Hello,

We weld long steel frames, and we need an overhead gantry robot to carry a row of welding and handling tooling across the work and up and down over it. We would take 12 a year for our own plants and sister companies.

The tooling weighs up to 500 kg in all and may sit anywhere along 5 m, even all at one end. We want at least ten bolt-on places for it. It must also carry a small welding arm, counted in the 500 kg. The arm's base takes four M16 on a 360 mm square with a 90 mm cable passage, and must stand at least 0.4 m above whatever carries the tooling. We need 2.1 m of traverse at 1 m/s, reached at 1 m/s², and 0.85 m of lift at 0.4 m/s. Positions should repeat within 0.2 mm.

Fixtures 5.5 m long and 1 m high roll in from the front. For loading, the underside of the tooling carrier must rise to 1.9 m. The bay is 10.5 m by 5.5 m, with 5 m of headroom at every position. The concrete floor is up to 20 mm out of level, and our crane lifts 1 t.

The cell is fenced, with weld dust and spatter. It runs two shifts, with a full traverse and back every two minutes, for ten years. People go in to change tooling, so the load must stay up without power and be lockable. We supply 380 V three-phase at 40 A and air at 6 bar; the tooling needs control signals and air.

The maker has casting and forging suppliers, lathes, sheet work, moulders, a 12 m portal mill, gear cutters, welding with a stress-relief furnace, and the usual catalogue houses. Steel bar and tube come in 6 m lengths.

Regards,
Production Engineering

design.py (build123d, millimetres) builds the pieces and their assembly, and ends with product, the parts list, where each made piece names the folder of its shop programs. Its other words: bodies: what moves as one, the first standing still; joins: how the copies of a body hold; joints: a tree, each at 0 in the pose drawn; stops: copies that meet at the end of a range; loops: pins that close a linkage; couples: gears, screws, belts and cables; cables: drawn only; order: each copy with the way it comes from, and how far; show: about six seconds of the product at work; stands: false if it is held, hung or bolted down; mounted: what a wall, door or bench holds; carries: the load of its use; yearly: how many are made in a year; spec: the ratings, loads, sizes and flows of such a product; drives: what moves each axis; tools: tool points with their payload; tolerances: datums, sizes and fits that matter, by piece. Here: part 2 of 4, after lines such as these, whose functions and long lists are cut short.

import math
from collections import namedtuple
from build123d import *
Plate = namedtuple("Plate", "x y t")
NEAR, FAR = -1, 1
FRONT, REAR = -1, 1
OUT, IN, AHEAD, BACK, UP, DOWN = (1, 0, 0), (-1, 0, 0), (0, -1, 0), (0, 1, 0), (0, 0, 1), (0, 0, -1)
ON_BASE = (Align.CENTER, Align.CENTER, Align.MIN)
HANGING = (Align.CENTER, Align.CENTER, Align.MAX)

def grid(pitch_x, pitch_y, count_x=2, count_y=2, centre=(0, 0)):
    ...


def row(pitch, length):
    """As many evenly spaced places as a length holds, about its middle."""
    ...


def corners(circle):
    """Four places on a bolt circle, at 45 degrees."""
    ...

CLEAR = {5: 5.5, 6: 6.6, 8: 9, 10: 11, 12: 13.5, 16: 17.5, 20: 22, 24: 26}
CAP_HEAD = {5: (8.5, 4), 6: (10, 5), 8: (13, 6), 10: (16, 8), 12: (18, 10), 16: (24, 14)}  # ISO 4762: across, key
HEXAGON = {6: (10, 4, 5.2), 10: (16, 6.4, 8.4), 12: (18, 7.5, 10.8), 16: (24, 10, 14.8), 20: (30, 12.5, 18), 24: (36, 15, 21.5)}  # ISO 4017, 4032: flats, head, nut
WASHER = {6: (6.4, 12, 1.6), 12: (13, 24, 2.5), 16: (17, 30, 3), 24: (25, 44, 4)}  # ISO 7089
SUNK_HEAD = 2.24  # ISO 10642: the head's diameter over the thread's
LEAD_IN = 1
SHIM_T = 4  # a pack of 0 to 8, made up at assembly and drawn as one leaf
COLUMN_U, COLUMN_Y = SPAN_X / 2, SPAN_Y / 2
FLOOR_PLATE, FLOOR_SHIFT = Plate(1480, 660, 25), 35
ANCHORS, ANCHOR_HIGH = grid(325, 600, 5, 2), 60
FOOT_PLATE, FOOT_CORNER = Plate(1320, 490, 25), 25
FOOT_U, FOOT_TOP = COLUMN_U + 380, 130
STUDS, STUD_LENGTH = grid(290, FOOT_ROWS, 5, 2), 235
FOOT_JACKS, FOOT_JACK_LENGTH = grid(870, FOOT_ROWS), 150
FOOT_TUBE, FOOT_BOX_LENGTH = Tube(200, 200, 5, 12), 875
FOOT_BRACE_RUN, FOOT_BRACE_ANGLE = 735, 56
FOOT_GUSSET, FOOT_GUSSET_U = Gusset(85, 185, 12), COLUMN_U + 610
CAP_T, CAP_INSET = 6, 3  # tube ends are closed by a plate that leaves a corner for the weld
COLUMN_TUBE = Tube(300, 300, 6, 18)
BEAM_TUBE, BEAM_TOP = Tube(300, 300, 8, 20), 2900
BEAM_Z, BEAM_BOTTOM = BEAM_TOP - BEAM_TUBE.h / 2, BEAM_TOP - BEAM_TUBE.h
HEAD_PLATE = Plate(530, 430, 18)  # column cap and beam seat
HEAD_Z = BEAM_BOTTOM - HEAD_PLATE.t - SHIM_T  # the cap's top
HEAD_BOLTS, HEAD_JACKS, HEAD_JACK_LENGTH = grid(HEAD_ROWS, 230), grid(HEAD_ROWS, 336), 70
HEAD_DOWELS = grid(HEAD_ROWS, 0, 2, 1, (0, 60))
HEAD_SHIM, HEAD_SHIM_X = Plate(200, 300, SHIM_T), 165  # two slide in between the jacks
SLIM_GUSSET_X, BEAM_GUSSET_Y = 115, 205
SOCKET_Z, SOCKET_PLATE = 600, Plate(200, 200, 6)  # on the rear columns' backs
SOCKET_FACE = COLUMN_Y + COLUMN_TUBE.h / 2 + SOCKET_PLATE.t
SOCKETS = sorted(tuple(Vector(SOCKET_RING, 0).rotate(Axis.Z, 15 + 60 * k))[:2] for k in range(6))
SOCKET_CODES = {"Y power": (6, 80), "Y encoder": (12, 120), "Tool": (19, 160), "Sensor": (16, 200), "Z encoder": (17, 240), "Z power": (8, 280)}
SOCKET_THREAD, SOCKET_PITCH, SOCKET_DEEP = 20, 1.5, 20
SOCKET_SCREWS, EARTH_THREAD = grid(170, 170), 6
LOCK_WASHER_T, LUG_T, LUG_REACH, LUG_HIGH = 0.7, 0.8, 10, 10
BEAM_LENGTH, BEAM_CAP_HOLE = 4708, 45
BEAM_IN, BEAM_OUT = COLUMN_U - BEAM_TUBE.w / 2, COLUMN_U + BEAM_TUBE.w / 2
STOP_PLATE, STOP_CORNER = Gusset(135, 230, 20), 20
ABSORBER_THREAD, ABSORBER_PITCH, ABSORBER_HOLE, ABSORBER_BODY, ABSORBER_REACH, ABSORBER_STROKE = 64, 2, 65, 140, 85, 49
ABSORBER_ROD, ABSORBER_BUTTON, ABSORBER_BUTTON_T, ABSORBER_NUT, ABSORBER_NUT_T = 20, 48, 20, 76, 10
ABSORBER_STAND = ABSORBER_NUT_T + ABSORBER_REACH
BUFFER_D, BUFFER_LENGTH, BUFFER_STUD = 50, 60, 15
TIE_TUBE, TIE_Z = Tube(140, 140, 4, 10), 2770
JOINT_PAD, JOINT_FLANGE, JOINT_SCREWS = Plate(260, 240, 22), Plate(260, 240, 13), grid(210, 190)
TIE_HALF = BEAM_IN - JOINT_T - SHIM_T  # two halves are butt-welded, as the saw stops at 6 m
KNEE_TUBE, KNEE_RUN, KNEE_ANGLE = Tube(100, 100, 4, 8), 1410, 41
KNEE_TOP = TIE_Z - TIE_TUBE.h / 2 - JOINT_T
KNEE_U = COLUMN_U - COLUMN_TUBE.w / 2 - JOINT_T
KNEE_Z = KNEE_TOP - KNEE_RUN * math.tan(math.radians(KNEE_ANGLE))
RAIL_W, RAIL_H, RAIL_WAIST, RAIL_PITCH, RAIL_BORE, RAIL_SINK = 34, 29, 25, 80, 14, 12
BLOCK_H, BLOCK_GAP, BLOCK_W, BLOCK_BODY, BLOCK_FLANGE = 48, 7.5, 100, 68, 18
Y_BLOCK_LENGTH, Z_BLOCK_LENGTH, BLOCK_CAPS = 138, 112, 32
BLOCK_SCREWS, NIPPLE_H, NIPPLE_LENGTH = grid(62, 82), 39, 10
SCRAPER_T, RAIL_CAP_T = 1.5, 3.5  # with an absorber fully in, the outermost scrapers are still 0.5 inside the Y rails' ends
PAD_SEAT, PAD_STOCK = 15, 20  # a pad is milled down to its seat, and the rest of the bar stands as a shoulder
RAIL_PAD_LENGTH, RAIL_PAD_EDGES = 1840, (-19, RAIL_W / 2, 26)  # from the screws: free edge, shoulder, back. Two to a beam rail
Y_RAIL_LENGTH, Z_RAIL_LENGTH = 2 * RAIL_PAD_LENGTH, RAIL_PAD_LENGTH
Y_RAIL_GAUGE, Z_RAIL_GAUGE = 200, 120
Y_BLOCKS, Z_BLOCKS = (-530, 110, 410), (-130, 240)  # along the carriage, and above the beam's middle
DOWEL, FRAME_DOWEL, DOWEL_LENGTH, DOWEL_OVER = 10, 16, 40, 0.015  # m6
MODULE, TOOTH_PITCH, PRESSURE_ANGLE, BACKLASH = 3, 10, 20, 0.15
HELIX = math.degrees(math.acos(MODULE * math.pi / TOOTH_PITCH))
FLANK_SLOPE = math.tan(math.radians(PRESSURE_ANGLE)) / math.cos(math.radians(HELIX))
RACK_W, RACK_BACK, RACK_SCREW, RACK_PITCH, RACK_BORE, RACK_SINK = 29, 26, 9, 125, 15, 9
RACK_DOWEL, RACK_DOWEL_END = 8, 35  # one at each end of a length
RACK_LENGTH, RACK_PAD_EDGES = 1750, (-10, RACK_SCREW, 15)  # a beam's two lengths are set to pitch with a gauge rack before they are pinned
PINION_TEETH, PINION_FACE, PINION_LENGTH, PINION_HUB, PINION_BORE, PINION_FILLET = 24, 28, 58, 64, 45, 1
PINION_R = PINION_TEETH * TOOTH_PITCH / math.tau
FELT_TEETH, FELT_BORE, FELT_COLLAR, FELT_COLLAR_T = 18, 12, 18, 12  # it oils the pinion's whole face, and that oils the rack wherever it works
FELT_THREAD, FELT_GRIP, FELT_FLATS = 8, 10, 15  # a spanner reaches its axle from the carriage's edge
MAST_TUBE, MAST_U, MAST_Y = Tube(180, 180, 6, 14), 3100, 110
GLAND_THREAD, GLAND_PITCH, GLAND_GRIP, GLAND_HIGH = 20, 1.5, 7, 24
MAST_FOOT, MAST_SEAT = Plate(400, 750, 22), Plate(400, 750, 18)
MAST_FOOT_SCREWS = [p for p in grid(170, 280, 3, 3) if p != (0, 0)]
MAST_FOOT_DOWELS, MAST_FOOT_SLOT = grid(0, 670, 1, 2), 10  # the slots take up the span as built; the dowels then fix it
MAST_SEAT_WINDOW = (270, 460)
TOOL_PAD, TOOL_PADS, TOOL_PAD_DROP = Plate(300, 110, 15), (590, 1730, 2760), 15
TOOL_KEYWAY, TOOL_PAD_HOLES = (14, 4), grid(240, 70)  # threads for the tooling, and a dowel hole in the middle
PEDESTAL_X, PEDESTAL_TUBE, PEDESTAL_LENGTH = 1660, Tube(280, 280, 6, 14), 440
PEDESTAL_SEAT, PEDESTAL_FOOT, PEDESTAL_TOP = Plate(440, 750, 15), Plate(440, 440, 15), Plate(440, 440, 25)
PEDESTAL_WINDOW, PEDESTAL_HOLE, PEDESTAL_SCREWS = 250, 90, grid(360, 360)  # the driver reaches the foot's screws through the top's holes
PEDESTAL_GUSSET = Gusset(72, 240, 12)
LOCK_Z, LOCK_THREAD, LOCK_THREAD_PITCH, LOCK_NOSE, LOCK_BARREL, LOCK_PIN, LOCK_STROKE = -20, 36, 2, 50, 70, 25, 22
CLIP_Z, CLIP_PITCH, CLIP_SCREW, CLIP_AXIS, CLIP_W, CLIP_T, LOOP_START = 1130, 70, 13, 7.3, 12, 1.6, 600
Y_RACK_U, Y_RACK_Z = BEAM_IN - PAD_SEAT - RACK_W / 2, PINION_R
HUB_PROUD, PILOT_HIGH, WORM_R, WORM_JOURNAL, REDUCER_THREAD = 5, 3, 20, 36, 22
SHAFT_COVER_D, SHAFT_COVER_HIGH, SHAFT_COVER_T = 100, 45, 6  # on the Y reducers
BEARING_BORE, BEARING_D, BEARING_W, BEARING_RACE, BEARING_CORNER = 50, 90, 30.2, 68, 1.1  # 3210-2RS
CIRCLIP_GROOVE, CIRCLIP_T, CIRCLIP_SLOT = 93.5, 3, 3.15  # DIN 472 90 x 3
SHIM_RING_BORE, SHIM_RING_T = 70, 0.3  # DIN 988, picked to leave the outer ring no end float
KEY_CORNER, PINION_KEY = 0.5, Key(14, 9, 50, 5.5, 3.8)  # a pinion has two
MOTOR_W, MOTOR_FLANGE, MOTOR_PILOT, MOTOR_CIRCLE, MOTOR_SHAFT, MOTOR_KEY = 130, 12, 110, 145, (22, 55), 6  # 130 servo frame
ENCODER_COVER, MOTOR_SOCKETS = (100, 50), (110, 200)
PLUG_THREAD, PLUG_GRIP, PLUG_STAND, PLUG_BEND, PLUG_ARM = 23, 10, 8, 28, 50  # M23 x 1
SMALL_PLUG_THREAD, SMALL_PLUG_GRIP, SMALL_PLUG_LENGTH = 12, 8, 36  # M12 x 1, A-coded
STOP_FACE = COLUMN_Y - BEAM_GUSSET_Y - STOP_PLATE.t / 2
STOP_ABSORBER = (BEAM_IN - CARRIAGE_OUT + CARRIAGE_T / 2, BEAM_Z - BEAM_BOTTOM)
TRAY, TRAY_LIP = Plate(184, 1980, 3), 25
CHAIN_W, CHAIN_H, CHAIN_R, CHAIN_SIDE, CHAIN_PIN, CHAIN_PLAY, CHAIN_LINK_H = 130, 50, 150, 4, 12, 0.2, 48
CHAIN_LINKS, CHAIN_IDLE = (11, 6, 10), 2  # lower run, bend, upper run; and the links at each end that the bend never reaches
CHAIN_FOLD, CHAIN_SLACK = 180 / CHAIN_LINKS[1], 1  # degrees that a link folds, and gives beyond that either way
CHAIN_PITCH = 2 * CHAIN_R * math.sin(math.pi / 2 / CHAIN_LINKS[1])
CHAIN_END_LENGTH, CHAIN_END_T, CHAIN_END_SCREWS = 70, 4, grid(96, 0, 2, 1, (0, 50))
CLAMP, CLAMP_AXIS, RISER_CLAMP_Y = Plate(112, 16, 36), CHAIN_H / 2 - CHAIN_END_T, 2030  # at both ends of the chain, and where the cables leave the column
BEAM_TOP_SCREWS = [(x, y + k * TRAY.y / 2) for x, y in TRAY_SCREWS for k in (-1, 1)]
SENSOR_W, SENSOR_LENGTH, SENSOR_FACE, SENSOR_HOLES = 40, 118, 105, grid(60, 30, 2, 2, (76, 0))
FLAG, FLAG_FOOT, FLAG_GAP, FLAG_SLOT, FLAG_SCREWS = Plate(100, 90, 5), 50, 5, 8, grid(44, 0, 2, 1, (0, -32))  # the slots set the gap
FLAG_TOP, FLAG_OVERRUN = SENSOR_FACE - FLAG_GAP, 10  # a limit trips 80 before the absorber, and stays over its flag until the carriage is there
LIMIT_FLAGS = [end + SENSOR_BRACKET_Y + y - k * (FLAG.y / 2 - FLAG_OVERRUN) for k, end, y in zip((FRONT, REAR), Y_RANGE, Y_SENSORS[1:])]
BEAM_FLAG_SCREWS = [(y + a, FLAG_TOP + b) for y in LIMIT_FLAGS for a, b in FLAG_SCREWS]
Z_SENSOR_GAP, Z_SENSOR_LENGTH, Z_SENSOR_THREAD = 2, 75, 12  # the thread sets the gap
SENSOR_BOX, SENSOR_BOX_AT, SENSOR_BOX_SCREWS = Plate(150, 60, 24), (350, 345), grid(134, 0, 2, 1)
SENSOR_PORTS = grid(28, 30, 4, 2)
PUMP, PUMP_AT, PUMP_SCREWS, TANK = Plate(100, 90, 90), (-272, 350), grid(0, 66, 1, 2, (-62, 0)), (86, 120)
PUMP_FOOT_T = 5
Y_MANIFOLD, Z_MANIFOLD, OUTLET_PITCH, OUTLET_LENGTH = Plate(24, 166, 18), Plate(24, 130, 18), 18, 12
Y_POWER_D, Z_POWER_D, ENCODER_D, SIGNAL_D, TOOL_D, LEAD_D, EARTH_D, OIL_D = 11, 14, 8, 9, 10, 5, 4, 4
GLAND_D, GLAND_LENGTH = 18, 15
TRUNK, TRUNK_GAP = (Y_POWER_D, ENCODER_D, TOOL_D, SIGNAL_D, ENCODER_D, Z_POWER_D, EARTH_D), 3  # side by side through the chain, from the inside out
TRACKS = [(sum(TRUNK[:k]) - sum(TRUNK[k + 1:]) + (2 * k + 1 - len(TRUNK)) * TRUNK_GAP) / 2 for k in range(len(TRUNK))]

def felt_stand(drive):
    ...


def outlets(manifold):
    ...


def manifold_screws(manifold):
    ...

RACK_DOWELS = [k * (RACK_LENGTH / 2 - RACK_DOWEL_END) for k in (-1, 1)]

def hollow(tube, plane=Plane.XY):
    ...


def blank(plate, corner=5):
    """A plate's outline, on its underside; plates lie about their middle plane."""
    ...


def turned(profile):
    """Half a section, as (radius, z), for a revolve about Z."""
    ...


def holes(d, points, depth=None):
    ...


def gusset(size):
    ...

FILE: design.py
def make_mast_seat():
    with BuildPart() as part:
        extrude(blank(MAST_SEAT), MAST_SEAT.t)
        extrude(blank(Plate(*MAST_SEAT_WINDOW, MAST_SEAT.t), 20), MAST_SEAT.t, mode=Mode.SUBTRACT)
        holes(16, MAST_FOOT_SCREWS)
        holes(FRAME_DOWEL, MAST_FOOT_DOWELS)
    return part.part


def make_tool_pad():
    with BuildPart() as part:
        Box(*TOOL_PAD, align=ON_BASE)
        with Locations((0, 0, TOOL_PAD.t)):
            Box(TOOL_PAD.x, *TOOL_KEYWAY, align=HANGING, mode=Mode.SUBTRACT)
        holes(10, TOOL_PAD_HOLES)
        Hole(DOWEL / 2)
    return part.part


def make_pedestal_seat():
    with BuildPart() as part:
        extrude(blank(PEDESTAL_SEAT), PEDESTAL_SEAT.t)
        Hole(PEDESTAL_WINDOW / 2)
        holes(12, PEDESTAL_SCREWS)
    return part.part


def make_pedestal_foot():
    with BuildPart() as part:
        extrude(blank(PEDESTAL_FOOT), PEDESTAL_FOOT.t)
        Hole(PEDESTAL_WINDOW / 2)
        with Locations(*[(x, y, PEDESTAL_FOOT.t / 2) for x, y in PEDESTAL_SCREWS]):
            CounterSinkHole(CLEAR[12] / 2, SUNK_HEAD * 12 / 2, counter_sink_angle=90)
    return part.part


def make_pedestal_tube():
    with BuildPart() as part:
        extrude(hollow(PEDESTAL_TUBE), PEDESTAL_LENGTH)
    return part.part


def make_pedestal_top():
    with BuildPart() as part:
        extrude(blank(PEDESTAL_TOP), PEDESTAL_TOP.t)
        Hole(PEDESTAL_HOLE / 2)
        holes(16, PEDESTAL_SCREWS)
    return part.part


def make_pedestal_gusset():
    return gusset(PEDESTAL_GUSSET)


# Bought: guides and racks
def rail_section(play):
    w, n, h = RAIL_W / 2 + play, RAIL_WAIST / 2 + play, RAIL_H
    half = [(w, -play), (w, 0.45 * h), (n, 0.58 * h), (n, 0.68 * h), (w, 0.8 * h), (w, 0.95 * h + play), (w - 0.05 * h, h + play)]
    with BuildSketch(Plane.YZ) as section:
        Polygon(*half, *[(-y, z) for y, z in half[::-1]], align=None)
    return section.sketch


def make_rail(length):
    with BuildPart() as part:
        extrude(rail_section(0), length / 2, both=True)
        with Locations(*[(x, 0, RAIL_H) for x in row(RAIL_PITCH, length)]):
            CounterBoreHole(CLEAR[8] / 2, RAIL_BORE / 2, RAIL_SINK)
    return part.part


def make_rail_cap():
    """Its top on z = 0, flush with the rail's."""
    with BuildPart() as part:
        Cylinder((RAIL_BORE + DOWEL_OVER) / 2, RAIL_CAP_T, align=HANGING)
        chamfer(part.edges().group_by(Axis.Z)[0], LEAD_IN / 2)
    return part.part


def make_block(length):
    with BuildPart() as part:
        with Locations((0, 0, BLOCK_H)):
            Box(length - BLOCK_CAPS, BLOCK_BODY, BLOCK_H - BLOCK_GAP, align=HANGING)
            Box(length - BLOCK_CAPS, BLOCK_W, BLOCK_FLANGE, align=HANGING)
        with Locations((0, 0, BLOCK_GAP)):  # end caps with their seals
            Box(length, BLOCK_BODY - 2, BLOCK_H - BLOCK_GAP - 2, align=ON_BASE)
            Box(length + 2 * SCRAPER_T, BLOCK_BODY - 4, BLOCK_H - BLOCK_GAP - 4, align=ON_BASE)  # steel scrapers
        with Locations(Plane((length / 2, 0, NIPPLE_H), z_dir=OUT)):  # oil fitting
            Cylinder(4, NIPPLE_LENGTH, align=ON_BASE)
        extrude(rail_section(0.1), length / 2 + SCRAPER_T, both=True, mode=Mode.SUBTRACT)
        holes(10, [(x, y, BLOCK_H) for x, y in BLOCK_SCREWS], BLOCK_FLANGE)
    return part.part


def make_rack():
    """Along X with its pitch line on z = 0 and a gap at each end; it lies on its -y face."""
    lean, length = math.tan(math.radians(HELIX)), RACK_LENGTH
    tip, root = TOOTH_PITCH / 4 + MODULE * FLANK_SLOPE, TOOTH_PITCH / 4 - 1.25 * MODULE * FLANK_SLOPE
    gaps = [k * TOOTH_PITCH - length / 2 - lean * RACK_W / 2 for k in range(-1, length // TOOTH_PITCH + 3)]
    teeth = [p for x in gaps for p in ((x - tip, MODULE), (x - root, -1.25 * MODULE), (x + root, -1.25 * MODULE), (x + tip, MODULE))]
    with BuildPart() as part:
        with BuildSketch(Plane.XZ.offset(RACK_W / 2)):
            Polygon((teeth[0][0], -RACK_BACK), (teeth[-1][0], -RACK_BACK), *teeth[::-1], align=None)
        extrude(amount=RACK_W * math.hypot(1, lean), dir=Vector(lean, 1, 0).normalized())
        Box(length, 2 * RACK_W, 3 * RACK_BACK, mode=Mode.INTERSECT)
        with Locations(*[Plane((x, RACK_W / 2, RACK_SCREW - RACK_BACK), z_dir=BACK) for x in row(RACK_PITCH, length)]):
            CounterBoreHole(CLEAR[8] / 2, RACK_BORE / 2, RACK_SINK)
        holes(RACK_DOWEL, [Plane((x, 0, RACK_SCREW - RACK_BACK), z_dir=BACK) for x in RACK_DOWELS])
    return part.part


def tooth_outline(teeth, backlash):
    """The involute section of a helical pinion, with a tooth on +x."""
    r = teeth * TOOTH_PITCH / math.tau
    base, root, tip = r * math.cos(math.atan(FLANK_SLOPE)), r - 1.25 * MODULE, r + MODULE

    def roll(radius):
        slope = math.sqrt(max((radius / base) ** 2 - 1, 0))
        return slope - math.atan(slope)

    def point(radius, tooth, flank):
        turn = tooth * math.tau / teeth + flank * ((TOOTH_PITCH / 2 - backlash) / 2 / r + roll(r) - roll(radius))
        return radius * math.cos(turn), radius * math.sin(turn)

    radii = [base + (tip - base) * (k / 5) ** 1.5 for k in range(6)]
    with BuildSketch() as outline:
        with BuildLine():
            for k in range(teeth):
                Line(point(root, k, -1), point(base, k, -1))
                Spline(*[point(v, k, -1) for v in radii])
                ThreePointArc(point(tip, k, -1), point(tip, k, 0), point(tip, k, 1))
                Spline(*[point(v, k, 1) for v in radii[::-1]])
                Line(point(base, k, 1), point(root, k, 1))
                ThreePointArc(point(root, k, 1), point(root, k + 0.5, 0), point(root, k + 1, -1))
        make_face()
    return outline.face()


def helical_teeth(teeth, hand, backlash):
    """From z = 0, with a tooth on +x at half the face; hand is 1 for right and -1 for left."""
    twist = hand * PINION_FACE * math.tan(math.radians(HELIX)) * 360 / (teeth * TOOTH_PITCH)
    return Solid.extrude_linear_with_rotation(tooth_outline(teeth, backlash).rotate(Axis.Z, -twist / 2), (0, 0, 0), (0, 0, PINION_FACE), twist)


def make_pinion():
    bore, hub = PINION_BORE / 2, PINION_HUB / 2
    with BuildPart() as part:
        add(helical_teeth(PINION_TEETH, -1, BACKLASH))
        revolve(turned([(0, PINION_FACE), (hub, PINION_FACE), (hub, PINION_LENGTH - LEAD_IN), (hub - LEAD_IN, PINION_LENGTH), (0, PINION_LENGTH)]))
        fillet(part.edges().filter_by(GeomType.CIRCLE).filter_by(lambda e: math.isclose(e.radius, hub)).sort_by(Axis.Z)[0], PINION_FILLET)
        revolve(turned([(0, 0), (bore, 0), (bore, PINION_LENGTH - LEAD_IN), (bore + LEAD_IN, PINION_LENGTH), (0, PINION_LENGTH)]), mode=Mode.SUBTRACT)
        with BuildSketch():
            RectangleRounded(PINION_BORE + 2 * PINION_KEY.hub, PINION_KEY.w, KEY_CORNER)
        extrude(amount=PINION_LENGTH, mode=Mode.SUBTRACT)
    return part.part


def make_felt_pinion():
    with BuildPart() as part:
        add(helical_teeth(FELT_TEETH, 1, 2 * BACKLASH))
        Hole(FELT_BORE / 2)
    return part.part


def make_felt_axle(drive):
    start, end, collar, journal = felt_stand(drive) - 0.1, felt_stand(drive) + PINION_FACE + 0.1, FELT_COLLAR / 2, FELT_BORE / 2 - 0.05
    with BuildPart() as part:
        Cylinder(FELT_THREAD / 2, FELT_GRIP, align=HANGING)
        revolve(turned([(0, 0), (collar, 0), (collar, FELT_COLLAR_T), (journal, FELT_COLLAR_T), (journal, end), (collar, end), (collar, end + 2), (0, end + 2)]))
        with BuildSketch(Plane.XY.offset(FELT_COLLAR_T)):
            RegularPolygon(FELT_FLATS / 2, 6, major_radius=False)
        extrude(amount=start - FELT_COLLAR_T)
    return part.part


# Bought: end stops and lock bolt
def make_absorber_case():
    """Its thread ends on z = 0; the button meets its neck at the end of the stroke."""
    r, neck, rod = ABSORBER_THREAD / 2, ABSORBER_REACH - ABSORBER_STROKE - ABSORBER_BUTTON_T, ABSORBER_ROD / 2 + 0.05
    with BuildPart() as part:
        revolve(turned([(0, -ABSORBER_BODY), (r - 2, -ABSORBER_BODY), (r, 2 - ABSORBER_BODY), (r, 0), (ABSORBER_BUTTON / 2, 0), (ABSORBER_BUTTON / 2, neck),
                        (rod, neck), (rod, -2 * ABSORBER_STROKE), (0, -2 * ABSORBER_STROKE)]))
    return part.part


def make_absorber_rod():
    rod, button, under = ABSORBER_ROD / 2, ABSORBER_BUTTON / 2, ABSORBER_REACH - ABSORBER_BUTTON_T
    with BuildPart() as part:
        revolve(turned([(0, -ABSORBER_STROKE), (rod, -ABSORBER_STROKE), (rod, under), (button, under), (button, ABSORBER_REACH - 2), (button - 2, ABSORBER_REACH), (0, ABSORBER_REACH)]))
    return part.part


def make_absorber_nut():
    with BuildPart() as part:
        Cylinder(ABSORBER_NUT / 2, ABSORBER_NUT_T, align=ON_BASE)
        Hole(ABSORBER_THREAD / 2)
        with PolarLocations(ABSORBER_NUT / 2, 4):  # for a hook spanner
            Box(5, 7, 2 * ABSORBER_NUT_T, mode=Mode.SUBTRACT)
    return part.part


def make_lock_bolt():
    """Its hexagon seats on z = 0, and its switch's lead leaves along +x."""
    with BuildPart() as part:
        Cylinder(LOCK_THREAD / 2, LOCK_NOSE, align=HANGING)
        add(hexagon(46, 14))
        Cylinder(LOCK_THREAD / 2, LOCK_BARREL, align=ON_BASE)
        with Locations(Plane((0, 0, LOCK_BARREL / 2), z_dir=OUT)):
            Cylinder(GLAND_D / 2, LOCK_THREAD / 2 + GLAND_LENGTH, align=ON_BASE)
        Cylinder(LOCK_PIN / 2 + 0.05, LOCK_NOSE, align=HANGING, mode=Mode.SUBTRACT)
        Hole(LOCK_PIN / 4 + 0.05)
    return part.part


def make_lock_pin():
    """Drawn back, in its rest position."""
    pin, stem, knob = LOCK_PIN / 2, LOCK_PIN / 4, LOCK_BARREL + LOCK_STROKE
    with BuildPart() as part:
        revolve(turned([(0, -LOCK_NOSE), (pin - 2, -LOCK_NOSE), (pin, 2 - LOCK_NOSE), (pin, 0), (stem, 0), (stem, knob), (16, knob), (16, knob + 14), (25, knob + 20), (25, knob + 28), (0, knob + 28)]))
    return part.part


def make_buffer():
    with BuildPart() as part:
        Cylinder(BUFFER_D / 2, BUFFER_LENGTH, align=ON_BASE)
        fillet(part.edges().group_by(Axis.Z)[-1], 8)
        Cylinder(5, BUFFER_STUD, align=HANGING)
    return part.part


# Bought: reducers, motors and bearings
def make_reducer_case(box):
    """The output along Z, about its middle; the worm along Y at x = centres, with the motor on +y."""
    deep, middle = box.depth / 2, ((box.front - box.back) / 2, 0)
    along_worm = Plane((box.centres, box.motor, 0), x_dir=OUT, z_dir=BACK)
    with BuildPart() as part:
        with BuildSketch():
            with Locations(middle):
                RectangleRounded(box.front + box.back, 2 * box.half, 14)
        extrude(amount=deep - 3, both=True)
        for k in (-1, 1):  # the cast faces are sunk between the rim and the bearing cover
            with BuildSketch(Plane.XY.offset(k * deep)):
                with Locations(middle):
                    RectangleRounded(box.front + box.back - 24, 2 * box.half - 24, 10)
            extrude(amount=-k * 16, mode=Mode.SUBTRACT)
        for k in (-1, 1):  # ribs to the corners
            Box(2 * math.sqrt(2) * (box.half - 12), 8, box.depth - 12, rotation=(0, 0, k * 45))
        Cylinder(box.circle / 2 + 26, box.depth - 12)
        Cylinder(box.circle / 2 + 14, box.depth)
        Cylinder(box.pilot / 2 - 0.02, box.depth + 2 * PILOT_HIGH)
        for k in (-1, 1):  # the shaft seals sit in a recess
            with Locations((0, 0, k * (deep + PILOT_HIGH))):
                Cylinder(box.hub / 2 + 16, 10, mode=Mode.SUBTRACT)
        with BuildSketch(along_worm):
            Circle(box.front - box.centres)
        extrude(amount=box.half - box.motor - 1)
        with BuildSketch(along_worm):
            RectangleRounded(MOTOR_W, MOTOR_W, 8)
        extrude(amount=-24)
        for x, way in ((box.front, OUT), (-box.back, IN)):  # spare mounting holes in both flanks
            holes(14, [Plane((x, y, z), z_dir=way) for y, z in grid(2 * box.half - 56, box.depth - 30)], 12)
        with Locations(Plane((box.front, 0, 0), z_dir=OUT)):  # oil plug
            Cylinder(11, 4, align=ON_BASE)
        with Locations(Plane((box.centres, -box.half, 0), z_dir=AHEAD)):  # cap of the worm's far bearing
            Cylinder(box.front - box.centres - 6, 3, align=ON_BASE)
        Cylinder(box.centres - WORM_R + 3, 50, mode=Mode.SUBTRACT)  # oil room
        with Locations((box.centres, 0, 0)):
            Cylinder(WORM_R + 4, 110, rotation=(90, 0, 0), mode=Mode.SUBTRACT)
        Hole(box.hub / 2 + 0.03)
        with Locations(along_worm):
            Cylinder(WORM_JOURNAL / 2 + 0.03, box.motor + box.half - 10, align=HANGING, mode=Mode.SUBTRACT)
            Cylinder(MOTOR_PILOT / 2, 7, align=HANGING, mode=Mode.SUBTRACT)
            holes(8, corners(MOTOR_CIRCLE), 18)
        holes(10, [(x, y, k * deep) for x, y in corners(box.circle) for k in (-1, 1)], REDUCER_THREAD)
    return part.part


def make_reducer_wheel(box):
    # The bronze worm wheel on its hollow shaft
    with BuildPart() as part:
        Cylinder(box.hub / 2, box.depth + 2 * HUB_PROUD)
        Cylinder(box.centres - WORM_R - 0.5, 36)
        Cylinder(box.hub / 2 + 8, 49.8)
        Hole(box.bore / 2)
        chamfer(part.edges().filter_by(GeomType.CIRCLE).group_by(SortBy.RADIUS)[0], LEAD_IN)
        Box(box.bore / 2 + box.key.hub, box.key.w, 2 * box.depth, align=(Align.MIN, Align.CENTER, Align.CENTER), mode=Mode.SUBTRACT)
    return part.part


def make_reducer_worm(box):
    # Along Z, down from the motor's face
    journal, bottom = WORM_JOURNAL / 2, 10.1 - box.motor - box.half
    with BuildPart() as part:
        revolve(turned([(0, bottom), (journal, bottom), (journal, -box.motor - 54.9), (WORM_R, -box.motor - 54.9), (WORM_R, 54.9 - box.motor), (journal, 54.9 - box.motor), (journal, -8), (0, -8)]))
        Cylinder(MOTOR_SHAFT[0] / 2, MOTOR_SHAFT[1] + 2, align=HANGING, mode=Mode.SUBTRACT)
        Box(MOTOR_SHAFT[0] / 2 + 2.8, MOTOR_KEY, MOTOR_SHAFT[1] + 2, align=(Align.MIN, Align.CENTER, Align.MAX), mode=Mode.SUBTRACT)
    return part.part


def make_shaft_cover(box):
    cup, flange, pilot, wall = SHAFT_COVER_D / 2, box.circle / 2 + 12, box.pilot / 2 + 0.2, 3
    with BuildPart() as part:
        revolve(turned([(pilot, 0), (flange, 0), (flange, SHAFT_COVER_T), (cup, SHAFT_COVER_T), (cup - 1, SHAFT_COVER_HIGH), (0, SHAFT_COVER_HIGH),
                        (0, SHAFT_COVER_HIGH - wall), (cup - 1 - wall, SHAFT_COVER_HIGH - wall), (cup - wall, PILOT_HIGH + 0.5), (pilot, PILOT_HIGH + 0.5)]))
        fillet(part.edges().group_by(Axis.Z)[-1], 5)
        holes(CLEAR[10], corners(box.circle))
    return part.part


def make_motor_case(stack):
    """Its flange on z = 0, its sockets on +x."""
    with BuildPart() as part:
        with BuildSketch():
            RectangleRounded(MOTOR_W, MOTOR_W, 8)
        extrude(amount=stack)
        with BuildSketch(Plane.XY.offset(MOTOR_FLANGE)):  # flutes for the screws
            with Locations(*corners(MOTOR_CIRCLE + 20)):
                Circle(19)
        extrude(amount=stack, mode=Mode.SUBTRACT)
        Cylinder(MOTOR_PILOT / 2 - 0.02, 5, align=HANGING)
        for z in (35, stack - 80):  # seams between end shields and stator
            with BuildSketch(Plane.XY.offset(z)):
                Rectangle(MOTOR_W + 2, MOTOR_W + 2)
                Rectangle(MOTOR_W - 2, MOTOR_W - 2, mode=Mode.SUBTRACT)
            extrude(amount=1.5, mode=Mode.SUBTRACT)
        with Locations(*[Plane((MOTOR_W / 2, 0, z), x_dir=UP, z_dir=OUT) for z in MOTOR_SOCKETS]):
            Box(32, 32, PLUG_STAND, align=ON_BASE)
            Cylinder(PLUG_THREAD / 2, PLUG_STAND + PLUG_GRIP, align=ON_BASE)
        revolve(turned([(0, -5), (12.53, -5), (12.53, 30), (36, 30), (36, stack - 85), (12.53, stack - 85), (12.53, stack - 50), (45, stack - 50), (45, stack - 41), (12.53, stack - 41), (12.53, stack), (0, stack)]), mode=Mode.SUBTRACT)
        holes(CLEAR[8], corners(MOTOR_CIRCLE))
    return part.part


def make_motor_rotor(stack):
    """Shaft and key, magnets, brake disc and encoder disc."""
    shaft, length = MOTOR_SHAFT[0] / 2 - 0.01, MOTOR_SHAFT[1]
    with BuildPart() as part:
        revolve(turned([(0, -length), (shaft - 1, -length), (shaft, 1 - length), (shaft, -5), (12.5, -5), (12.5, 30.1), (35, 30.1), (35, stack - 85.1), (12.5, stack - 85.1), (12.5, stack - 49.7), (43, stack - 49.7),
                        (43, stack - 41.3), (12.5, stack - 41.3), (12.5, stack + 15), (28, stack + 15), (28, stack + 17), (0, stack + 17)]))
        with Locations((0, 0, 4 - length)):
            Box(shaft + 2.5, MOTOR_KEY, 40, align=(Align.MIN, Align.CENTER, Align.MIN))
    return part.part


def make_encoder_cover():
    d, high = ENCODER_COVER
    with BuildPart() as part:
        Cylinder(d / 2, high, align=ON_BASE)
        fillet(part.edges().group_by(Axis.Z)[-1], 8)
        Cylinder(d / 2 - 6, high - 8, align=ON_BASE, mode=Mode.SUBTRACT)
    return part.part


def make_bearing_ring(inner, outer):
    with BuildPart() as part:
        Cylinder(outer / 2, BEARING_W, align=ON_BASE)
        Hole(inner / 2)
        chamfer(part.edges().filter_by(GeomType.CIRCLE), BEARING_CORNER)
    return part.part


def make_shim_ring():
    with BuildPart() as part:
        Cylinder(BEARING_D / 2 - 0.1, SHIM_RING_T, align=HANGING)
        Hole(SHIM_RING_BORE / 2)
    return part.part


def make_circlip():
    with BuildPart() as part:
        with BuildSketch():
            Circle(CIRCLIP_GROOVE / 2)
            with Locations((-1.5, 0)):
                Circle(CIRCLIP_GROOVE / 2 - 6.2, mode=Mode.SUBTRACT)
            with Locations((-CIRCLIP_GROOVE / 2 + 5.5, 0)):  # lugs
                Rectangle(7, 28)
            Circle(CIRCLIP_GROOVE / 2, mode=Mode.INTERSECT)
            Rectangle(CIRCLIP_GROOVE, 12, align=(Align.MAX, Align.CENTER), mode=Mode.SUBTRACT)
        extrude(amount=CIRCLIP_T)
        holes(3.5, grid(0, 20, 1, 2, (-CIRCLIP_GROOVE / 2 + 5.7, 0)))
    return part.part


def make_key(key):
    with BuildPart() as part:
        with BuildSketch():
            SlotOverall(key.length, key.w)
        extrude(amount=key.h)
        chamfer(part.edges().group_by(Axis.Z)[-1], KEY_CORNER)
    return part.part


# Bought: chain, sensors, plugs and oil
def chain_pins(travel=0):
    """The links' pivots from the fixed end on, about the middle of the bend, which points along +x and rolls half the carriage's travel."""
    lower, bend, _ = CHAIN_LINKS

    def pin(k):
        on_bend = min(max(k, 0), bend)
        return Vector(0, -CHAIN_R).rotate(Axis.Z, on_bend * CHAIN_FOLD) - (abs(k - on_bend) * CHAIN_PITCH, 0)

    return [pin(k - lower + travel / 2 / CHAIN_PITCH) for k in range(sum(CHAIN_LINKS) + 1)]


def chain_folds(travel=0):
    """How far the chain is folded at each pivot."""
    pins = chain_pins(travel)
    ways = [Vector(OUT), *[b - a for a, b in zip(pins, pins[1:])], Vector(IN)]
    return [a.get_angle(b) for a, b in zip(ways, ways[1:])]


def make_chain_link(inner):
    # Along X. The lugs that end its fold are left out
    half, pivots = CHAIN_W / 2 - inner * (CHAIN_SIDE + CHAIN_PLAY), grid(CHAIN_PITCH, 0, 2, 1)
    with BuildPart() as part:
        with BuildSketch():  # cross bars
            with GridLocations(0, CHAIN_LINK_H - 7, 1, 2):
                Rectangle(26, 5)
        extrude(amount=half, both=True)
        for k in (-1, 1):
            with BuildSketch(Plane.XY.offset(k * half)):
                SlotCenterToCenter(CHAIN_PITCH, CHAIN_LINK_H)
            extrude(amount=-k * CHAIN_SIDE)
            if inner:
                with Locations(*[Plane((x, y, k * half), z_dir=(0, 0, k)) for x, y in pivots]):
                    Cylinder((CHAIN_PIN - CHAIN_PLAY) / 2, CHAIN_SIDE, align=ON_BASE)
        if not inner:
            holes(CHAIN_PIN, pivots)
    return part.part


def make_chain_end():
    """The last pivot lies along X through the origin, and the foot reaches along +y."""
    inner = CHAIN_W / 2 - CHAIN_SIDE - CHAIN_PLAY
    with BuildPart() as part:
        with Locations((0, CHAIN_H / 2 + 3, -CHAIN_H / 2)):
            Box(2 * inner, CHAIN_END_LENGTH - CHAIN_H / 2 - 3, CHAIN_END_T, align=(Align.CENTER, Align.MIN, Align.MIN))
        for k in (-1, 1):
            with BuildSketch(Plane.YZ.offset(k * inner)):
                Circle(CHAIN_H / 2)
                Rectangle(CHAIN_END_LENGTH, CHAIN_H, align=(Align.MIN, Align.CENTER))
            extrude(amount=-k * CHAIN_END_T)
            with Locations(Plane((k * inner, 0, 0), z_dir=(k, 0, 0))):
                Cylinder((CHAIN_PIN - CHAIN_PLAY) / 2, CHAIN_SIDE, align=ON_BASE)
        holes(CLEAR[6], CHAIN_END_SCREWS)
    return part.part


def make_cable_clamp():
    with BuildPart() as part:
        Box(*CLAMP, align=ON_BASE)
        for d, x in zip(TRUNK, TRACKS):
            holes(d, [Plane((x, 0, CLAMP_AXIS), z_dir=BACK)])
        holes(CLEAR[6], [(x, 0) for x, _ in CHAIN_END_SCREWS])
    return part.part


def make_cable_clip():
    with BuildPart() as part:
        with BuildSketch(Plane.XZ):
            with Locations((-CLIP_W / 2, 0)):
                Rectangle(CLIP_SCREW + CLIP_W / 2, CLIP_T, align=Align.MIN)
            with Locations((CLIP_SCREW, CLIP_AXIS)):
                Circle(CLIP_AXIS)
                Circle(TOOL_D / 2, mode=Mode.SUBTRACT)
        extrude(amount=CLIP_W / 2, both=True)
        Hole(CLEAR[5] / 2)
    return part.part


def make_cable_gland():
    with BuildPart() as part:
        revolve(turned([(0, -GLAND_GRIP), (GLAND_THREAD / 2, -GLAND_GRIP), (GLAND_THREAD / 2, GLAND_HIGH - 4), (7, GLAND_HIGH), (0, GLAND_HIGH)]))
        with Locations((0, 0, 0), (0, 0, 10)):
            add(hexagon(24, 6))
        Hole(TOOL_D / 2)
    return part.part


def make_y_sensor():
    """Its back on z = 0, its sensing face on x = 0."""
    with BuildPart() as part:
        Box(SENSOR_LENGTH, SENSOR_W, SENSOR_W, align=(Align.MIN, Align.CENTER, Align.MIN))
        chamfer(part.edges().filter_by(Axis.X), 0.5)
        with Locations(Plane((SENSOR_LENGTH, 0, SENSOR_W / 2), z_dir=OUT)):
            Cylinder(GLAND_D / 2, GLAND_LENGTH, align=ON_BASE)
        holes(CLEAR[5], SENSOR_HOLES)
    return part.part


def make_z_sensor():
    with BuildPart() as part:
        Cylinder(Z_SENSOR_THREAD / 2, Z_SENSOR_LENGTH, align=ON_BASE)
        chamfer(part.edges().filter_by(GeomType.CIRCLE), 0.6)
    return part.part


def make_sensor_box():
    with BuildPart() as part:
        Box(*SENSOR_BOX, align=ON_BASE)
        fillet(part.edges().filter_by(Axis.Z), 6)
        with Locations(Plane((SENSOR_BOX.x / 2, 0, SENSOR_BOX.t / 2), z_dir=OUT)):
            Cylinder(GLAND_D / 2, GLAND_LENGTH, align=ON_BASE)
        holes(SMALL_PLUG_THREAD, [(x, y, SENSOR_BOX.t) for x, y in SENSOR_PORTS], SMALL_PLUG_GRIP + 1)
        holes(CLEAR[6], SENSOR_BOX_SCREWS)
    return part.part


def make_sensor_plug():
    with BuildPart() as part:
        revolve(turned([(0, -SMALL_PLUG_GRIP), (SMALL_PLUG_THREAD / 2, -SMALL_PLUG_GRIP), (SMALL_PLUG_THREAD / 2, 0), (7.5, 0), (7.5, 12), (6.5, 12), (6.5, 26), (4, SMALL_PLUG_LENGTH), (0, SMALL_PLUG_LENGTH)]))
    return part.part


def make_motor_plug():
    """Its coupling nut on z = 0; the cable leaves along +x."""
    with BuildPart() as part:
        Cylinder(14.5, 16, align=ON_BASE)
        Cylinder(13, PLUG_BEND + 14, align=ON_BASE)
        with Locations(Plane((0, 0, PLUG_BEND), z_dir=OUT)):
            Cylinder(11, PLUG_ARM, align=ON_BASE)
        Hole(PLUG_THREAD / 2, PLUG_GRIP + 1)
    return part.part


def make_panel_socket(kind):
    with BuildPart() as part:
        Cylinder(SOCKET_THREAD / 2, SOCKET_DEEP, align=HANGING)
        with BuildSketch():
            RegularPolygon(13.5, 6, major_radius=False)
        extrude(amount=5)
        Cylinder(PLUG_THREAD / 2, 22, align=ON_BASE)
        holes(19, [(0, 0, 22)], 14)
        with Locations(*[Rot(Z=angle) * Pos(8, 0, 8) for angle in (0, SOCKET_CODES[kind][1])]):  # its keys
            Box(2, 2.5, 13, align=(Align.MIN, Align.CENTER, Align.MIN))
    return part.part


def make_air_coupling():
    # The hose is pushed into its threaded end; its valve is left out
    with BuildPart() as part:
        Cylinder(SOCKET_THREAD / 2, SOCKET_DEEP, align=HANGING)
        add(hexagon(27, 8))
        Cylinder(12, 36, align=ON_BASE)
        Hole(3.6)
    return part.part


def make_earth_lug():
    """A ring terminal with its barrel bent up, on +x."""
    with BuildPart() as part:
        with BuildSketch():
            Circle(6)
            Rectangle(LUG_REACH, 5, align=(Align.MIN, Align.CENTER))
        extrude(amount=LUG_T)
        with Locations((LUG_REACH, 0)):
            Cylinder(3, LUG_HIGH, align=ON_BASE)
        holes(EARTH_D, [(LUG_REACH, 0, LUG_HIGH)], LUG_HIGH - 2)
        Hole(3.2)
    return part.part


def make_lock_washer():
    with BuildPart() as part:
        Cylinder(5.5, LOCK_WASHER_T, align=ON_BASE)
        Hole(3.2)
        with PolarLocations(5.5, 12):  # teeth
            Box(2, 0.8, 2 * LOCK_WASHER_T, mode=Mode.SUBTRACT)
    return part.part


def make_grommet(hole, wall, lip):
    r = hole / 2
    with BuildPart() as part:
        revolve(turned([(r - lip, -wall - lip), (r + lip / 2, -wall - lip), (r + lip / 2, -wall), (r, -wall), (r, 0), (r + lip, 0), (r + lip, lip), (r - lip, lip)]))
    return part.part


def make_oil_pump():
    """Its back on z = 0, with x up."""
    with BuildPart() as part:
        Box(*PUMP, align=ON_BASE)
        fillet(part.edges().filter_by(Axis.X).group_by(Axis.Z)[-1], 10)
        with Locations((PUMP_SCREWS[0][0] + 5, 0)):
            Box(34, PUMP.y, PUMP_FOOT_T, align=ON_BASE)
        holes(CLEAR[6], PUMP_SCREWS)
    return part.part


def make_oil_tank():
    d, high = TANK
    with BuildPart() as part:
        Cylinder(d / 2, high, align=ON_BASE)
        fillet(part.edges().group_by(Axis.Z)[-1], 6)
        Cylinder(d / 2 - 3, high - 4, align=ON_BASE, mode=Mode.SUBTRACT)
        with Locations((0, 0, high)):  # filler cap
            Cylinder(16, 10, align=ON_BASE)
    return part.part


def make_manifold(size):
    """Its back on z = 0; the inlet points along +x and the outlets along -x."""
    with BuildPart() as part:
        Box(*size, align=ON_BASE)
        with Locations(Plane((size.x / 2, 0, size.t / 2), z_dir=OUT), *[Plane((-size.x / 2, y, size.t / 2), z_dir=IN) for y in outlets(size)]):
            Cylinder(5, OUTLET_LENGTH, align=ON_BASE)
        holes(CLEAR[6], manifold_screws(size))
    return part.part


# Bought: fasteners
def key_socket(flats, top, depth):
    with BuildSketch(Plane.XY.offset(top)) as socket:
        RegularPolygon(flats / 2, 6, major_radius=False)
    extrude(socket.sketch, -depth, mode=Mode.SUBTRACT)


def shank(d, length):
    return [(0, -length), (d / 2 - 0.6, -length), (d / 2, 0.6 - length)]

def hexagon(flats, high):
    corner = flats / math.sqrt(3)
    edge = 0.8 * (corner - flats / 2)
    with BuildPart() as part:
        with BuildSketch():
            RegularPolygon(flats / 2, 6, major_radius=False)
        extrude(amount=high)
        revolve(turned([(0, 0), (flats / 2, 0), (corner + 0.1, edge), (corner + 0.1, high - edge), (flats / 2, high), (0, high)]), mode=Mode.INTERSECT)
    return part.part


def make_screw(d, length):
    head, key = CAP_HEAD[d]
    with BuildPart() as part:
        revolve(turned([*shank(d, length), (d / 2, 0), (head / 2, 0), (head / 2, 0.9 * d), (head / 2 - 0.09 * d, d), (0, d)]))
        key_socket(key, d, 0.55 * d)
    return part.part


def make_sunk_screw(d, length):
    head = SUNK_HEAD * d
    with BuildPart() as part:
        revolve(turned([*shank(d, length), (d / 2, (d - head) / 2), (head / 2, 0), (0, 0)]))
        key_socket(CAP_HEAD[d][1] - 2, 0, 0.44 * d)
    return part.part


def make_bolt(d, length):
    with BuildPart() as part:
        add(hexagon(*HEXAGON[d][:2]))
        revolve(turned([*shank(d, length), (d / 2, 0), (0, 0)]))
    return part.part


def make_nut(d, high=None):
    with BuildPart() as part:
        add(hexagon(HEXAGON[d][0], high or HEXAGON[d][2]))
        Hole(d / 2)
    return part.part


def make_washer(d):
    bore, across, thick = WASHER[d]
    with BuildPart() as part:
        Cylinder(across / 2, thick, align=ON_BASE)
        Hole(bore / 2)
    return part.part


def make_stud():
    with BuildPart() as part:
        Cylinder(12, STUD_LENGTH, align=HANGING)
        chamfer(part.edges().filter_by(GeomType.CIRCLE), 0.6)
    return part.part


def make_dowel(d, puller=0):
    with BuildPart() as part:
        Cylinder((d + DOWEL_OVER * bool(puller)) / 2, DOWEL_LENGTH, align=ON_BASE)
        chamfer(part.edges().filter_by(GeomType.CIRCLE), d / 10)
        if puller:
            holes(puller, [(0, 0, DOWEL_LENGTH)], d)
    return part.part


def make_anchor():
    # With its washer and nut, and without the length that is bonded into the concrete
    with BuildPart() as part:
        Cylinder(WASHER[16][1] / 2, WASHER[16][2], align=ON_BASE)
        with BuildSketch(Plane.XY.offset(WASHER[16][2])):
            RegularPolygon(HEXAGON[16][0] / 2, 6, major_radius=False)
        extrude(amount=HEXAGON[16][2])
        with Locations((0, 0, -FLOOR_PLATE.t)):
            Cylinder(8, ANCHOR_HIGH, align=ON_BASE)
    return part.part


# Putting it together
places, bodies, joins, joints, loops, couples, stops, drives, cables = {}, {"frame": []}, [], [], [], [], [], [], []


def numbers(vector):
    return [round(v, 4) for v in vector]


def beam_level(u, y, height):
    return u, y, BEAM_Z + height


class Build:
    """The machine, or a group that is built aside. Places and ways are given as at the far end; the near end mirrors them."""

    def __init__(self, name, side=FAR, body="frame"):
        self.name, self.side, self.body, self.steps = name, side, body, []

    def flip(self, vector):
        x, y, z = vector
        return Vector(self.side * x, y, z)

    def at(self, origin, x=None, y=None, z=None):
        """A place from two of the piece's axes; the piece is symmetric along the third."""
        x, y, z = (v and self.flip(v) for v in (x, y, z))
        if y is not None:
            x, z = y.cross(z) if x is None else x, x.cross(y) if z is None else z
        return Plane(self.flip(origin), x_dir=x, z_dir=z).location

    def copy(self, piece, place, body=None):
        places.setdefault(piece, []).append(place)
        name = f"{piece}-{len(places[piece])}"
        bodies.setdefault(body or self.body, []).append(name)
        return name

    def step(self, names, way=None, travel=100, **more):
        self.steps.append({"put": names, **({"from": numbers(self.flip(way)), "travel": travel} if way else {}), **more})
        return names

    def put(self, piece, place, way=None, travel=100, body=None, **join):
        name = self.copy(piece, place, body)
        joins.extend([name, other, kind] for kind, others in join.items() for other in others)
        return self.step([name], way, travel)[0]

    def each(self, piece, origins, way, travel=100, body=None, **join):
        """Round pieces that stand on these points, and come in along their axis."""
        names = [self.copy(piece, self.at(p, z=way), body) for p in origins]
        joins.extend([name, other, kind] for name in names for kind, others in join.items() for other in others)
        return self.step(names, way, travel)

    def from_sides(self, piece, origins, way, travel, middle, body=None):
        """Under an overhang: those ahead of the middle are brought in from the front, the others from the back."""
        for end in (FRONT, REAR):
            names = [self.copy(piece, self.at(p, z=way), body) for p in origins if (Vector(p).Y < middle - 1) == (end == FRONT)]
            self.step(names, path=[numbers(self.flip(way) * travel), [0, end * 600, 0]])

    def take(self, group, way=None, travel=400, path=None):
        self.steps.append({"group": group.name, "steps": group.steps})
        self.step([f"@{group.name}"], way, travel, **({"path": [numbers(self.flip(v)) for v in path]} if path else {}))


def label(side, end=None):
    return {NEAR: "near", FAR: "far"}[side] + {None: "", FRONT: " front", REAR: " rear"}[end]


def lug_face(k):
    """The three earth lugs lie one on the other behind the socket plate."""
    return SOCKET_FACE - SOCKET_PLATE.t - LOCK_WASHER_T - k * LUG_T


def build_socket_plate(side):
    b = Build(f"{label(side)} socket plate", side)
    b.put("Socket plate", b.at((COLUMN_U, SOCKET_FACE - SOCKET_PLATE.t / 2, SOCKET_Z), x=OUT, y=UP))
    b.each("Earth stud", [(COLUMN_U, SOCKET_FACE, SOCKET_Z)], BACK)
    b.each("Lock washer", [(COLUMN_U, SOCKET_FACE - SOCKET_PLATE.t, SOCKET_Z)], AHEAD)
    for k, way in enumerate((DOWN, UP, OUT)):
        b.put("Earth lug", b.at((COLUMN_U, lug_face(k), SOCKET_Z), x=way, z=AHEAD), AHEAD)
    b.each("Nut M6", [(COLUMN_U, lug_face(3), SOCKET_Z)], AHEAD)
    for kind, (x, z) in zip(SOCKET_CODES, SOCKETS):
        b.each("Air coupling" if (kind, side) == ("Tool", FAR) else f"{kind} socket", [(COLUMN_U + x, SOCKET_FACE, SOCKET_Z + z)], BACK)
    return b


def build_column(side, end):
    # All welds of the machine are MAG fillets or butts. Caps, seats, feet, flanges and pads are faced after stress relief, and masked for the paint
    b, y, half = Build(f"{label(side, end)} column", side), end * COLUMN_Y, COLUMN_TUBE.w / 2
    root, top, slope = COLUMN_U + half, HEAD_Z - HEAD_PLATE.t, math.radians(FOOT_BRACE_ANGLE)
    foot = b.put("Foot plate", b.at((FOOT_U, y, FOOT_TOP - FOOT_PLATE.t / 2), x=OUT, y=BACK))
    column = b.put("Front column" if end == FRONT else "Rear column", b.at((COLUMN_U, y, FOOT_TOP), y=BACK, z=UP), UP, weld=[foot])
    box = b.put("Foot box", b.at((root, y, FOOT_TOP + FOOT_TUBE.h / 2), x=OUT, z=UP), UP, weld=[foot, column])
    b.put("Foot cap", b.at((root + FOOT_BOX_LENGTH + CAP_T / 2, y, FOOT_TOP + FOOT_TUBE.h / 2), y=UP, z=OUT), OUT, weld=[box])
    b.put("Foot brace", b.at((root + FOOT_BRACE_RUN, y, FOOT_TOP + FOOT_TUBE.h), x=(-math.cos(slope), 0, math.sin(slope)), z=(math.sin(slope), 0, math.cos(slope))), BACK, 300, weld=[box, column])
    cap = b.put("Column cap", b.at((COLUMN_U, y, top + HEAD_PLATE.t / 2), y=BACK, z=UP), UP, weld=[column])
    for k in (-1, 1):
        way = (0, k, 0)
        b.put("Foot gusset", b.at((COLUMN_U, y + k * half, FOOT_TOP), x=way, y=UP), way, weld=[foot, column])
        b.put("Foot gusset", b.at((FOOT_GUSSET_U, y + k * FOOT_TUBE.w / 2, FOOT_TOP), x=way, y=UP), way, weld=[foot, box])
        b.put("Wide gusset", b.at((COLUMN_U + k * half, y, top), x=(k, 0, 0), y=DOWN), (k, 0, 0), 150, weld=[cap, column])
        for x in (-SLIM_GUSSET_X, SLIM_GUSSET_X):
            b.put("Slim gusset", b.at((COLUMN_U + x, y + k * half, top), x=way, y=DOWN), way, weld=[cap, column])
    b.put("Joint pad", b.at((COLUMN_U - half - JOINT_PAD.t / 2, y, KNEE_Z), x=UP, z=IN), IN, weld=[column])
    if end == REAR:
        b.take(build_socket_plate(side), BACK)
        b.each("Screw M6x16", [(COLUMN_U + x, SOCKET_FACE, SOCKET_Z + z) for x, z in SOCKET_SCREWS], BACK)
    return b, cap


def stand_column(m, end):
    y, washer, nut = end * COLUMN_Y, WASHER[24][2], HEXAGON[24][2]
    column, cap = build_column(m.side, end)

    def on_studs(z):
        return [(FOOT_U + a, y + b, z) for a, b in STUDS]

    m.put("Floor plate", m.at((FOOT_U + FLOOR_SHIFT, y, FLOOR_PLATE.t / 2), x=OUT, y=BACK), UP)
    m.each("Stud M24", on_studs(STUD_LENGTH + 1), UP)
    m.each("Nut M24", on_studs(FOOT_TOP - FOOT_PLATE.t - nut), UP, STUD_LENGTH)
    m.take(column, UP)
    m.from_sides("Bolt M24x150", [(FOOT_U + a, y + b, FLOOR_PLATE.t + FOOT_JACK_LENGTH) for a, b in FOOT_JACKS], UP, STUD_LENGTH, y)
    m.each("Washer M24", on_studs(FOOT_TOP), UP, 150)
    m.each("Nut M24", on_studs(FOOT_TOP + washer), UP, 150)
    m.each("Nut M24", on_studs(FOOT_TOP + washer + nut), UP, 150)
    return cap


def fit_rail(b, piece, middle, length, along, normal, blocks, carriage):
    """A rail goes on with its blocks, which are pushed aside for the screws beneath them."""
    middle, along, inward = Vector(middle), Vector(along), (1, -1, -1)
    rail = b.copy(piece, b.at(middle, x=tuple(along), z=normal))
    riders = [b.copy(piece.replace("rail", "block"), b.at(middle + along * s, x=tuple(along * k), z=normal), carriage) for s, k in zip(blocks, inward)]
    b.step([rail, *riders], normal)
    covered = [s for s in row(RAIL_PITCH, length) if any(abs(s - at) < RAIL_PITCH for at in blocks)]
    for spots in ([s for s in row(RAIL_PITCH, length) if s not in covered], covered):
        b.each("Screw M8x30", [middle + along * s + Vector(normal) * (RAIL_H - RAIL_SINK) for s in spots], normal)
        b.each("Rail cap", [middle + along * s + Vector(normal) * RAIL_H for s in spots], normal, press=[rail])
    for step in b.steps[-2:]:
        step["aside"] = {name: numbers(b.flip(along * -2 * RAIL_PITCH)) for name in riders}


def fit_rack(b, middle, along, teeth, normal, pad):
    """A length of rack about the middle of its pitch line. Its pad is drilled and reamed through it once it is set. Gives its name and place."""
    place = b.at(middle, y=normal, z=teeth)
    name = b.put("Rack", place, normal)
    seat = Vector(middle) + Vector(teeth) * (RACK_SCREW - RACK_BACK) + Vector(normal) * (RACK_W / 2 - RACK_SINK)
    b.each("Screw M8x30", [seat + Vector(along) * s for s in row(RACK_PITCH, RACK_LENGTH)], normal)
    b.each("Pull dowel 8x40", [seat + Vector(along) * s + Vector(normal) * (RACK_SINK - DOWEL_LENGTH) for s in RACK_DOWELS], normal, press=[name, pad])
    return name, Plane(place)


def in_mesh(b, origin, axis, rack):
    """The place of a pinion with a tooth in one of the rack's gaps."""
    _, plane = rack
    x, y, _ = plane.to_local_coords(b.flip(Vector(origin) + Vector(axis) * PINION_FACE / 2))
    turn = math.remainder(y * math.tan(math.radians(HELIX)) - RACK_LENGTH / 2 - x, TOOTH_PITCH) / PINION_R
    return Plane(b.flip(origin), x_dir=plane.x_dir * math.sin(turn) - plane.z_dir * math.cos(turn), z_dir=b.flip(axis)).location


def fit_absorber(b, face, way, t, enters, aside):
    """Through a plate, with a nut on each side; it points along way from the plate's face. Gives its rod."""
    face, back = Vector(face), tuple(-Vector(way))
    place = b.at(face + Vector(way) * ABSORBER_NUT_T, z=way)
    _, rod = b.step([b.copy("Absorber", place), b.copy("Absorber rod", place)], enters, ABSORBER_BODY + 10)
    b.step([b.copy("Absorber nut", b.at(face, z=way))], path=[numbers(b.flip(way) * (ABSORBER_STAND + 5)), numbers(b.flip(aside) * 600)])
    b.each("Absorber nut", [face + Vector(back) * t], back, ABSORBER_BODY - t)
    return rod


def fit_clamp(b, y, z, screw, body=None):
    b.put("Cable clamp", b.at((COLUMN_U, y, z), x=OUT, z=UP), UP, body=body)
    b.each(screw, [(COLUMN_U + x, y, z + CLAMP.t) for x, _ in CHAIN_END_SCREWS], UP, body=body)


def build_beam(side, carriage):
    b = Build(f"{label(side)} beam", side)
    beam = b.put("Near beam" if side == NEAR else "Far beam", b.at((COLUMN_U, 0, BEAM_Z), y=BACK, z=UP))
    seats, pads = {}, {}
    for end in (FRONT, REAR):
        y, way = end * COLUMN_Y, (0, end, 0)
        b.put("Beam cap", b.at((COLUMN_U, end * (BEAM_LENGTH + CAP_T) / 2, BEAM_Z), y=UP, z=way), way, weld=[beam])
        seats[end] = b.put("Beam seat", b.at((COLUMN_U, y, BEAM_BOTTOM - HEAD_PLATE.t / 2), y=BACK, z=DOWN), DOWN, weld=[beam])
        for u, k, out in ((BEAM_OUT, -1, OUT), (BEAM_OUT, 1, OUT), (BEAM_IN, end, IN)):
            b.put("Wide gusset", b.at((u, y + k * BEAM_GUSSET_Y, BEAM_BOTTOM), x=out, y=UP), out, 150, weld=[beam, seats[end]])
        b.put("Stop plate", b.at((BEAM_IN, y - end * BEAM_GUSSET_Y, BEAM_BOTTOM), x=IN, y=UP), IN, 150, weld=[beam, seats[end]])
        b.put("Joint pad", b.at((BEAM_IN - JOINT_PAD.t / 2, y, TIE_Z), x=BACK, z=IN), IN, 150, weld=[beam])
        pads[end] = b.put("Rack pad", b.at(beam_level(BEAM_IN, end * RACK_LENGTH / 2, Y_RACK_Z + RACK_BACK - RACK_SCREW), y=UP, z=IN), IN, weld=[beam])
        for piece, k in (("Rail pad", -1), ("Flat rail pad", 1)):
            b.put(piece, b.at(beam_level(BEAM_IN, end * RAIL_PAD_LENGTH / 2, k * Y_RAIL_GAUGE / 2), y=DOWN, z=IN), IN, weld=[beam])
    rack, _ = [fit_rack(b, beam_level(Y_RACK_U, end * RACK_LENGTH / 2, Y_RACK_Z), BACK, DOWN, IN, pad) for end, pad in pads.items()]
    for k in (-1, 1):
        fit_rail(b, "Y rail", beam_level(BEAM_IN - PAD_SEAT, 0, k * Y_RAIL_GAUGE / 2), Y_RAIL_LENGTH, BACK, IN, Y_BLOCKS, carriage)
    for end in (FRONT, REAR):
        b.put("Chain tray", b.at((COLUMN_U, end * TRAY.y / 2, BEAM_TOP), y=BACK, z=UP), UP)
    b.each("Screw M6x12", [(COLUMN_U + x, y, BEAM_TOP + TRAY.t) for x, y in BEAM_TOP_SCREWS], UP)
    b.each("Beam grommet", [(COLUMN_U, COLUMN_Y, BEAM_TOP)], UP)
    fit_clamp(b, RISER_CLAMP_Y, BEAM_TOP, "Screw M6x45")
    for y in LIMIT_FLAGS:
        b.put("Limit flag", b.at(beam_level(BEAM_OUT, y, FLAG_TOP), x=OUT, z=UP), OUT)
    b.each("Washer M6", [beam_level(BEAM_OUT + FLAG.t, y, z) for y, z in BEAM_FLAG_SCREWS], OUT)
    b.each("Screw M6x16", [beam_level(BEAM_OUT + FLAG.t + WASHER[6][2], y, z) for y, z in BEAM_FLAG_SCREWS], OUT)
    return b, seats, rack


def on_head(end, points, z):
    return [(COLUMN_U + a, end * COLUMN_Y + b, z) for a, b in points]


def seat_beam(m, beam):
    """The jacks level the beam, and the shims fill what they lift. Gives the absorbers' rods."""
    for end in (FRONT, REAR):
        for way in (OUT, IN):
            m.put("Head shim", m.at(on_head(end, [(way[0] * HEAD_SHIM_X, 0)], HEAD_Z + SHIM_T / 2)[0], x=way, y=BACK), way, HEAD_SHIM.x)
    m.take(beam, UP)
    for end in (FRONT, REAR):
        m.each("Nut M16", on_head(end, HEAD_JACKS, BEAM_BOTTOM), UP)
        m.each("Screw M16x70", on_head(end, HEAD_JACKS, HEAD_Z + HEAD_JACK_LENGTH), UP)
        m.each("Bolt M20x65", on_head(end, HEAD_BOLTS, BEAM_BOTTOM), UP)
        m.each("Nut M20", on_head(end, HEAD_BOLTS, HEAD_Z - HEAD_PLATE.t), DOWN)
    return [fit_absorber(m, (BEAM_IN - STOP_ABSORBER[0], end * STOP_FACE, BEAM_Z), (0, -end, 0), STOP_PLATE.t, (0, -end, 0), (-1, 0, 1)) for end in (FRONT, REAR)]


def fix_corner(m, end, cap, seat):
    """Only when the frame is closed, level and square: cap and seat are reamed together, and the floor is drilled through its plate."""
    m.each("Pull dowel 16x40", on_head(end, HEAD_DOWELS, BEAM_BOTTOM), DOWN, press=[seat, cap])
    m.each("Anchor", [(FOOT_U + FLOOR_SHIFT + a, end * COLUMN_Y + b, FLOOR_PLATE.t) for a, b in ANCHORS], UP)


def bolt_flange(m, origins, way, middle, screw="Screw M16x35"):
    m.from_sides("Washer M16", origins, way, 150, middle)
    m.from_sides(screw, [Vector(p) + Vector(way) * WASHER[16][2] for p in origins], way, 150, middle)


def fit_tie(m, end):
    y, slope = end * COLUMN_Y, math.radians(KNEE_ANGLE)
    tie, halves = Build(f"{'front' if end == FRONT else 'rear'} tie"), []
    for tie.side in (NEAR, FAR):
        halves.append(tie.put("Tie half", tie.at((0, y, TIE_Z), x=OUT, z=UP), OUT, weld=halves[:]))
        tie.put("Joint flange", tie.at((TIE_HALF + JOINT_FLANGE.t / 2, y, TIE_Z), x=BACK, z=OUT), OUT, weld=halves[-1:])
        tie.put("Joint pad", tie.at((KNEE_U - KNEE_RUN, y, KNEE_TOP + JOINT_FLANGE.t + JOINT_PAD.t / 2), x=OUT, z=DOWN), DOWN, weld=halves[-1:])
    m.take(tie, UP)
    for m.side in (NEAR, FAR):
        m.put("Tie shim", m.at((BEAM_IN - JOINT_PAD.t - SHIM_T / 2, y, TIE_Z), x=BACK, z=IN), UP, JOINT_PAD.x)
        bolt_flange(m, [(TIE_HALF, y + a, TIE_Z + b) for a, b in JOINT_SCREWS], IN, y, "Screw M16x40")
        knee = Build(f"{label(m.side, end)} knee", m.side)
        tube = knee.put("Knee brace", knee.at((KNEE_U - KNEE_RUN, y, KNEE_TOP), x=(math.cos(slope), 0, -math.sin(slope)), z=(-math.sin(slope), 0, -math.cos(slope))))
        knee.put("Joint flange", knee.at((KNEE_U - KNEE_RUN, y, KNEE_TOP + JOINT_FLANGE.t / 2), x=OUT, z=UP), UP, weld=[tube])
        knee.put("Joint flange", knee.at((KNEE_U + JOINT_FLANGE.t / 2, y, KNEE_Z), x=UP, z=OUT), OUT, weld=[tube])
        m.take(knee, (0, end, 0))
        bolt_flange(m, [(KNEE_U - KNEE_RUN + a, y + b, KNEE_TOP) for a, b in JOINT_SCREWS], DOWN, y)
        bolt_flange(m, [(KNEE_U, y + b, KNEE_Z + a) for a, b in JOINT_SCREWS], IN, y)


def on_mast(points, z):
    return [(MAST_U + x, MAST_Y + y, z) for x, y in points]
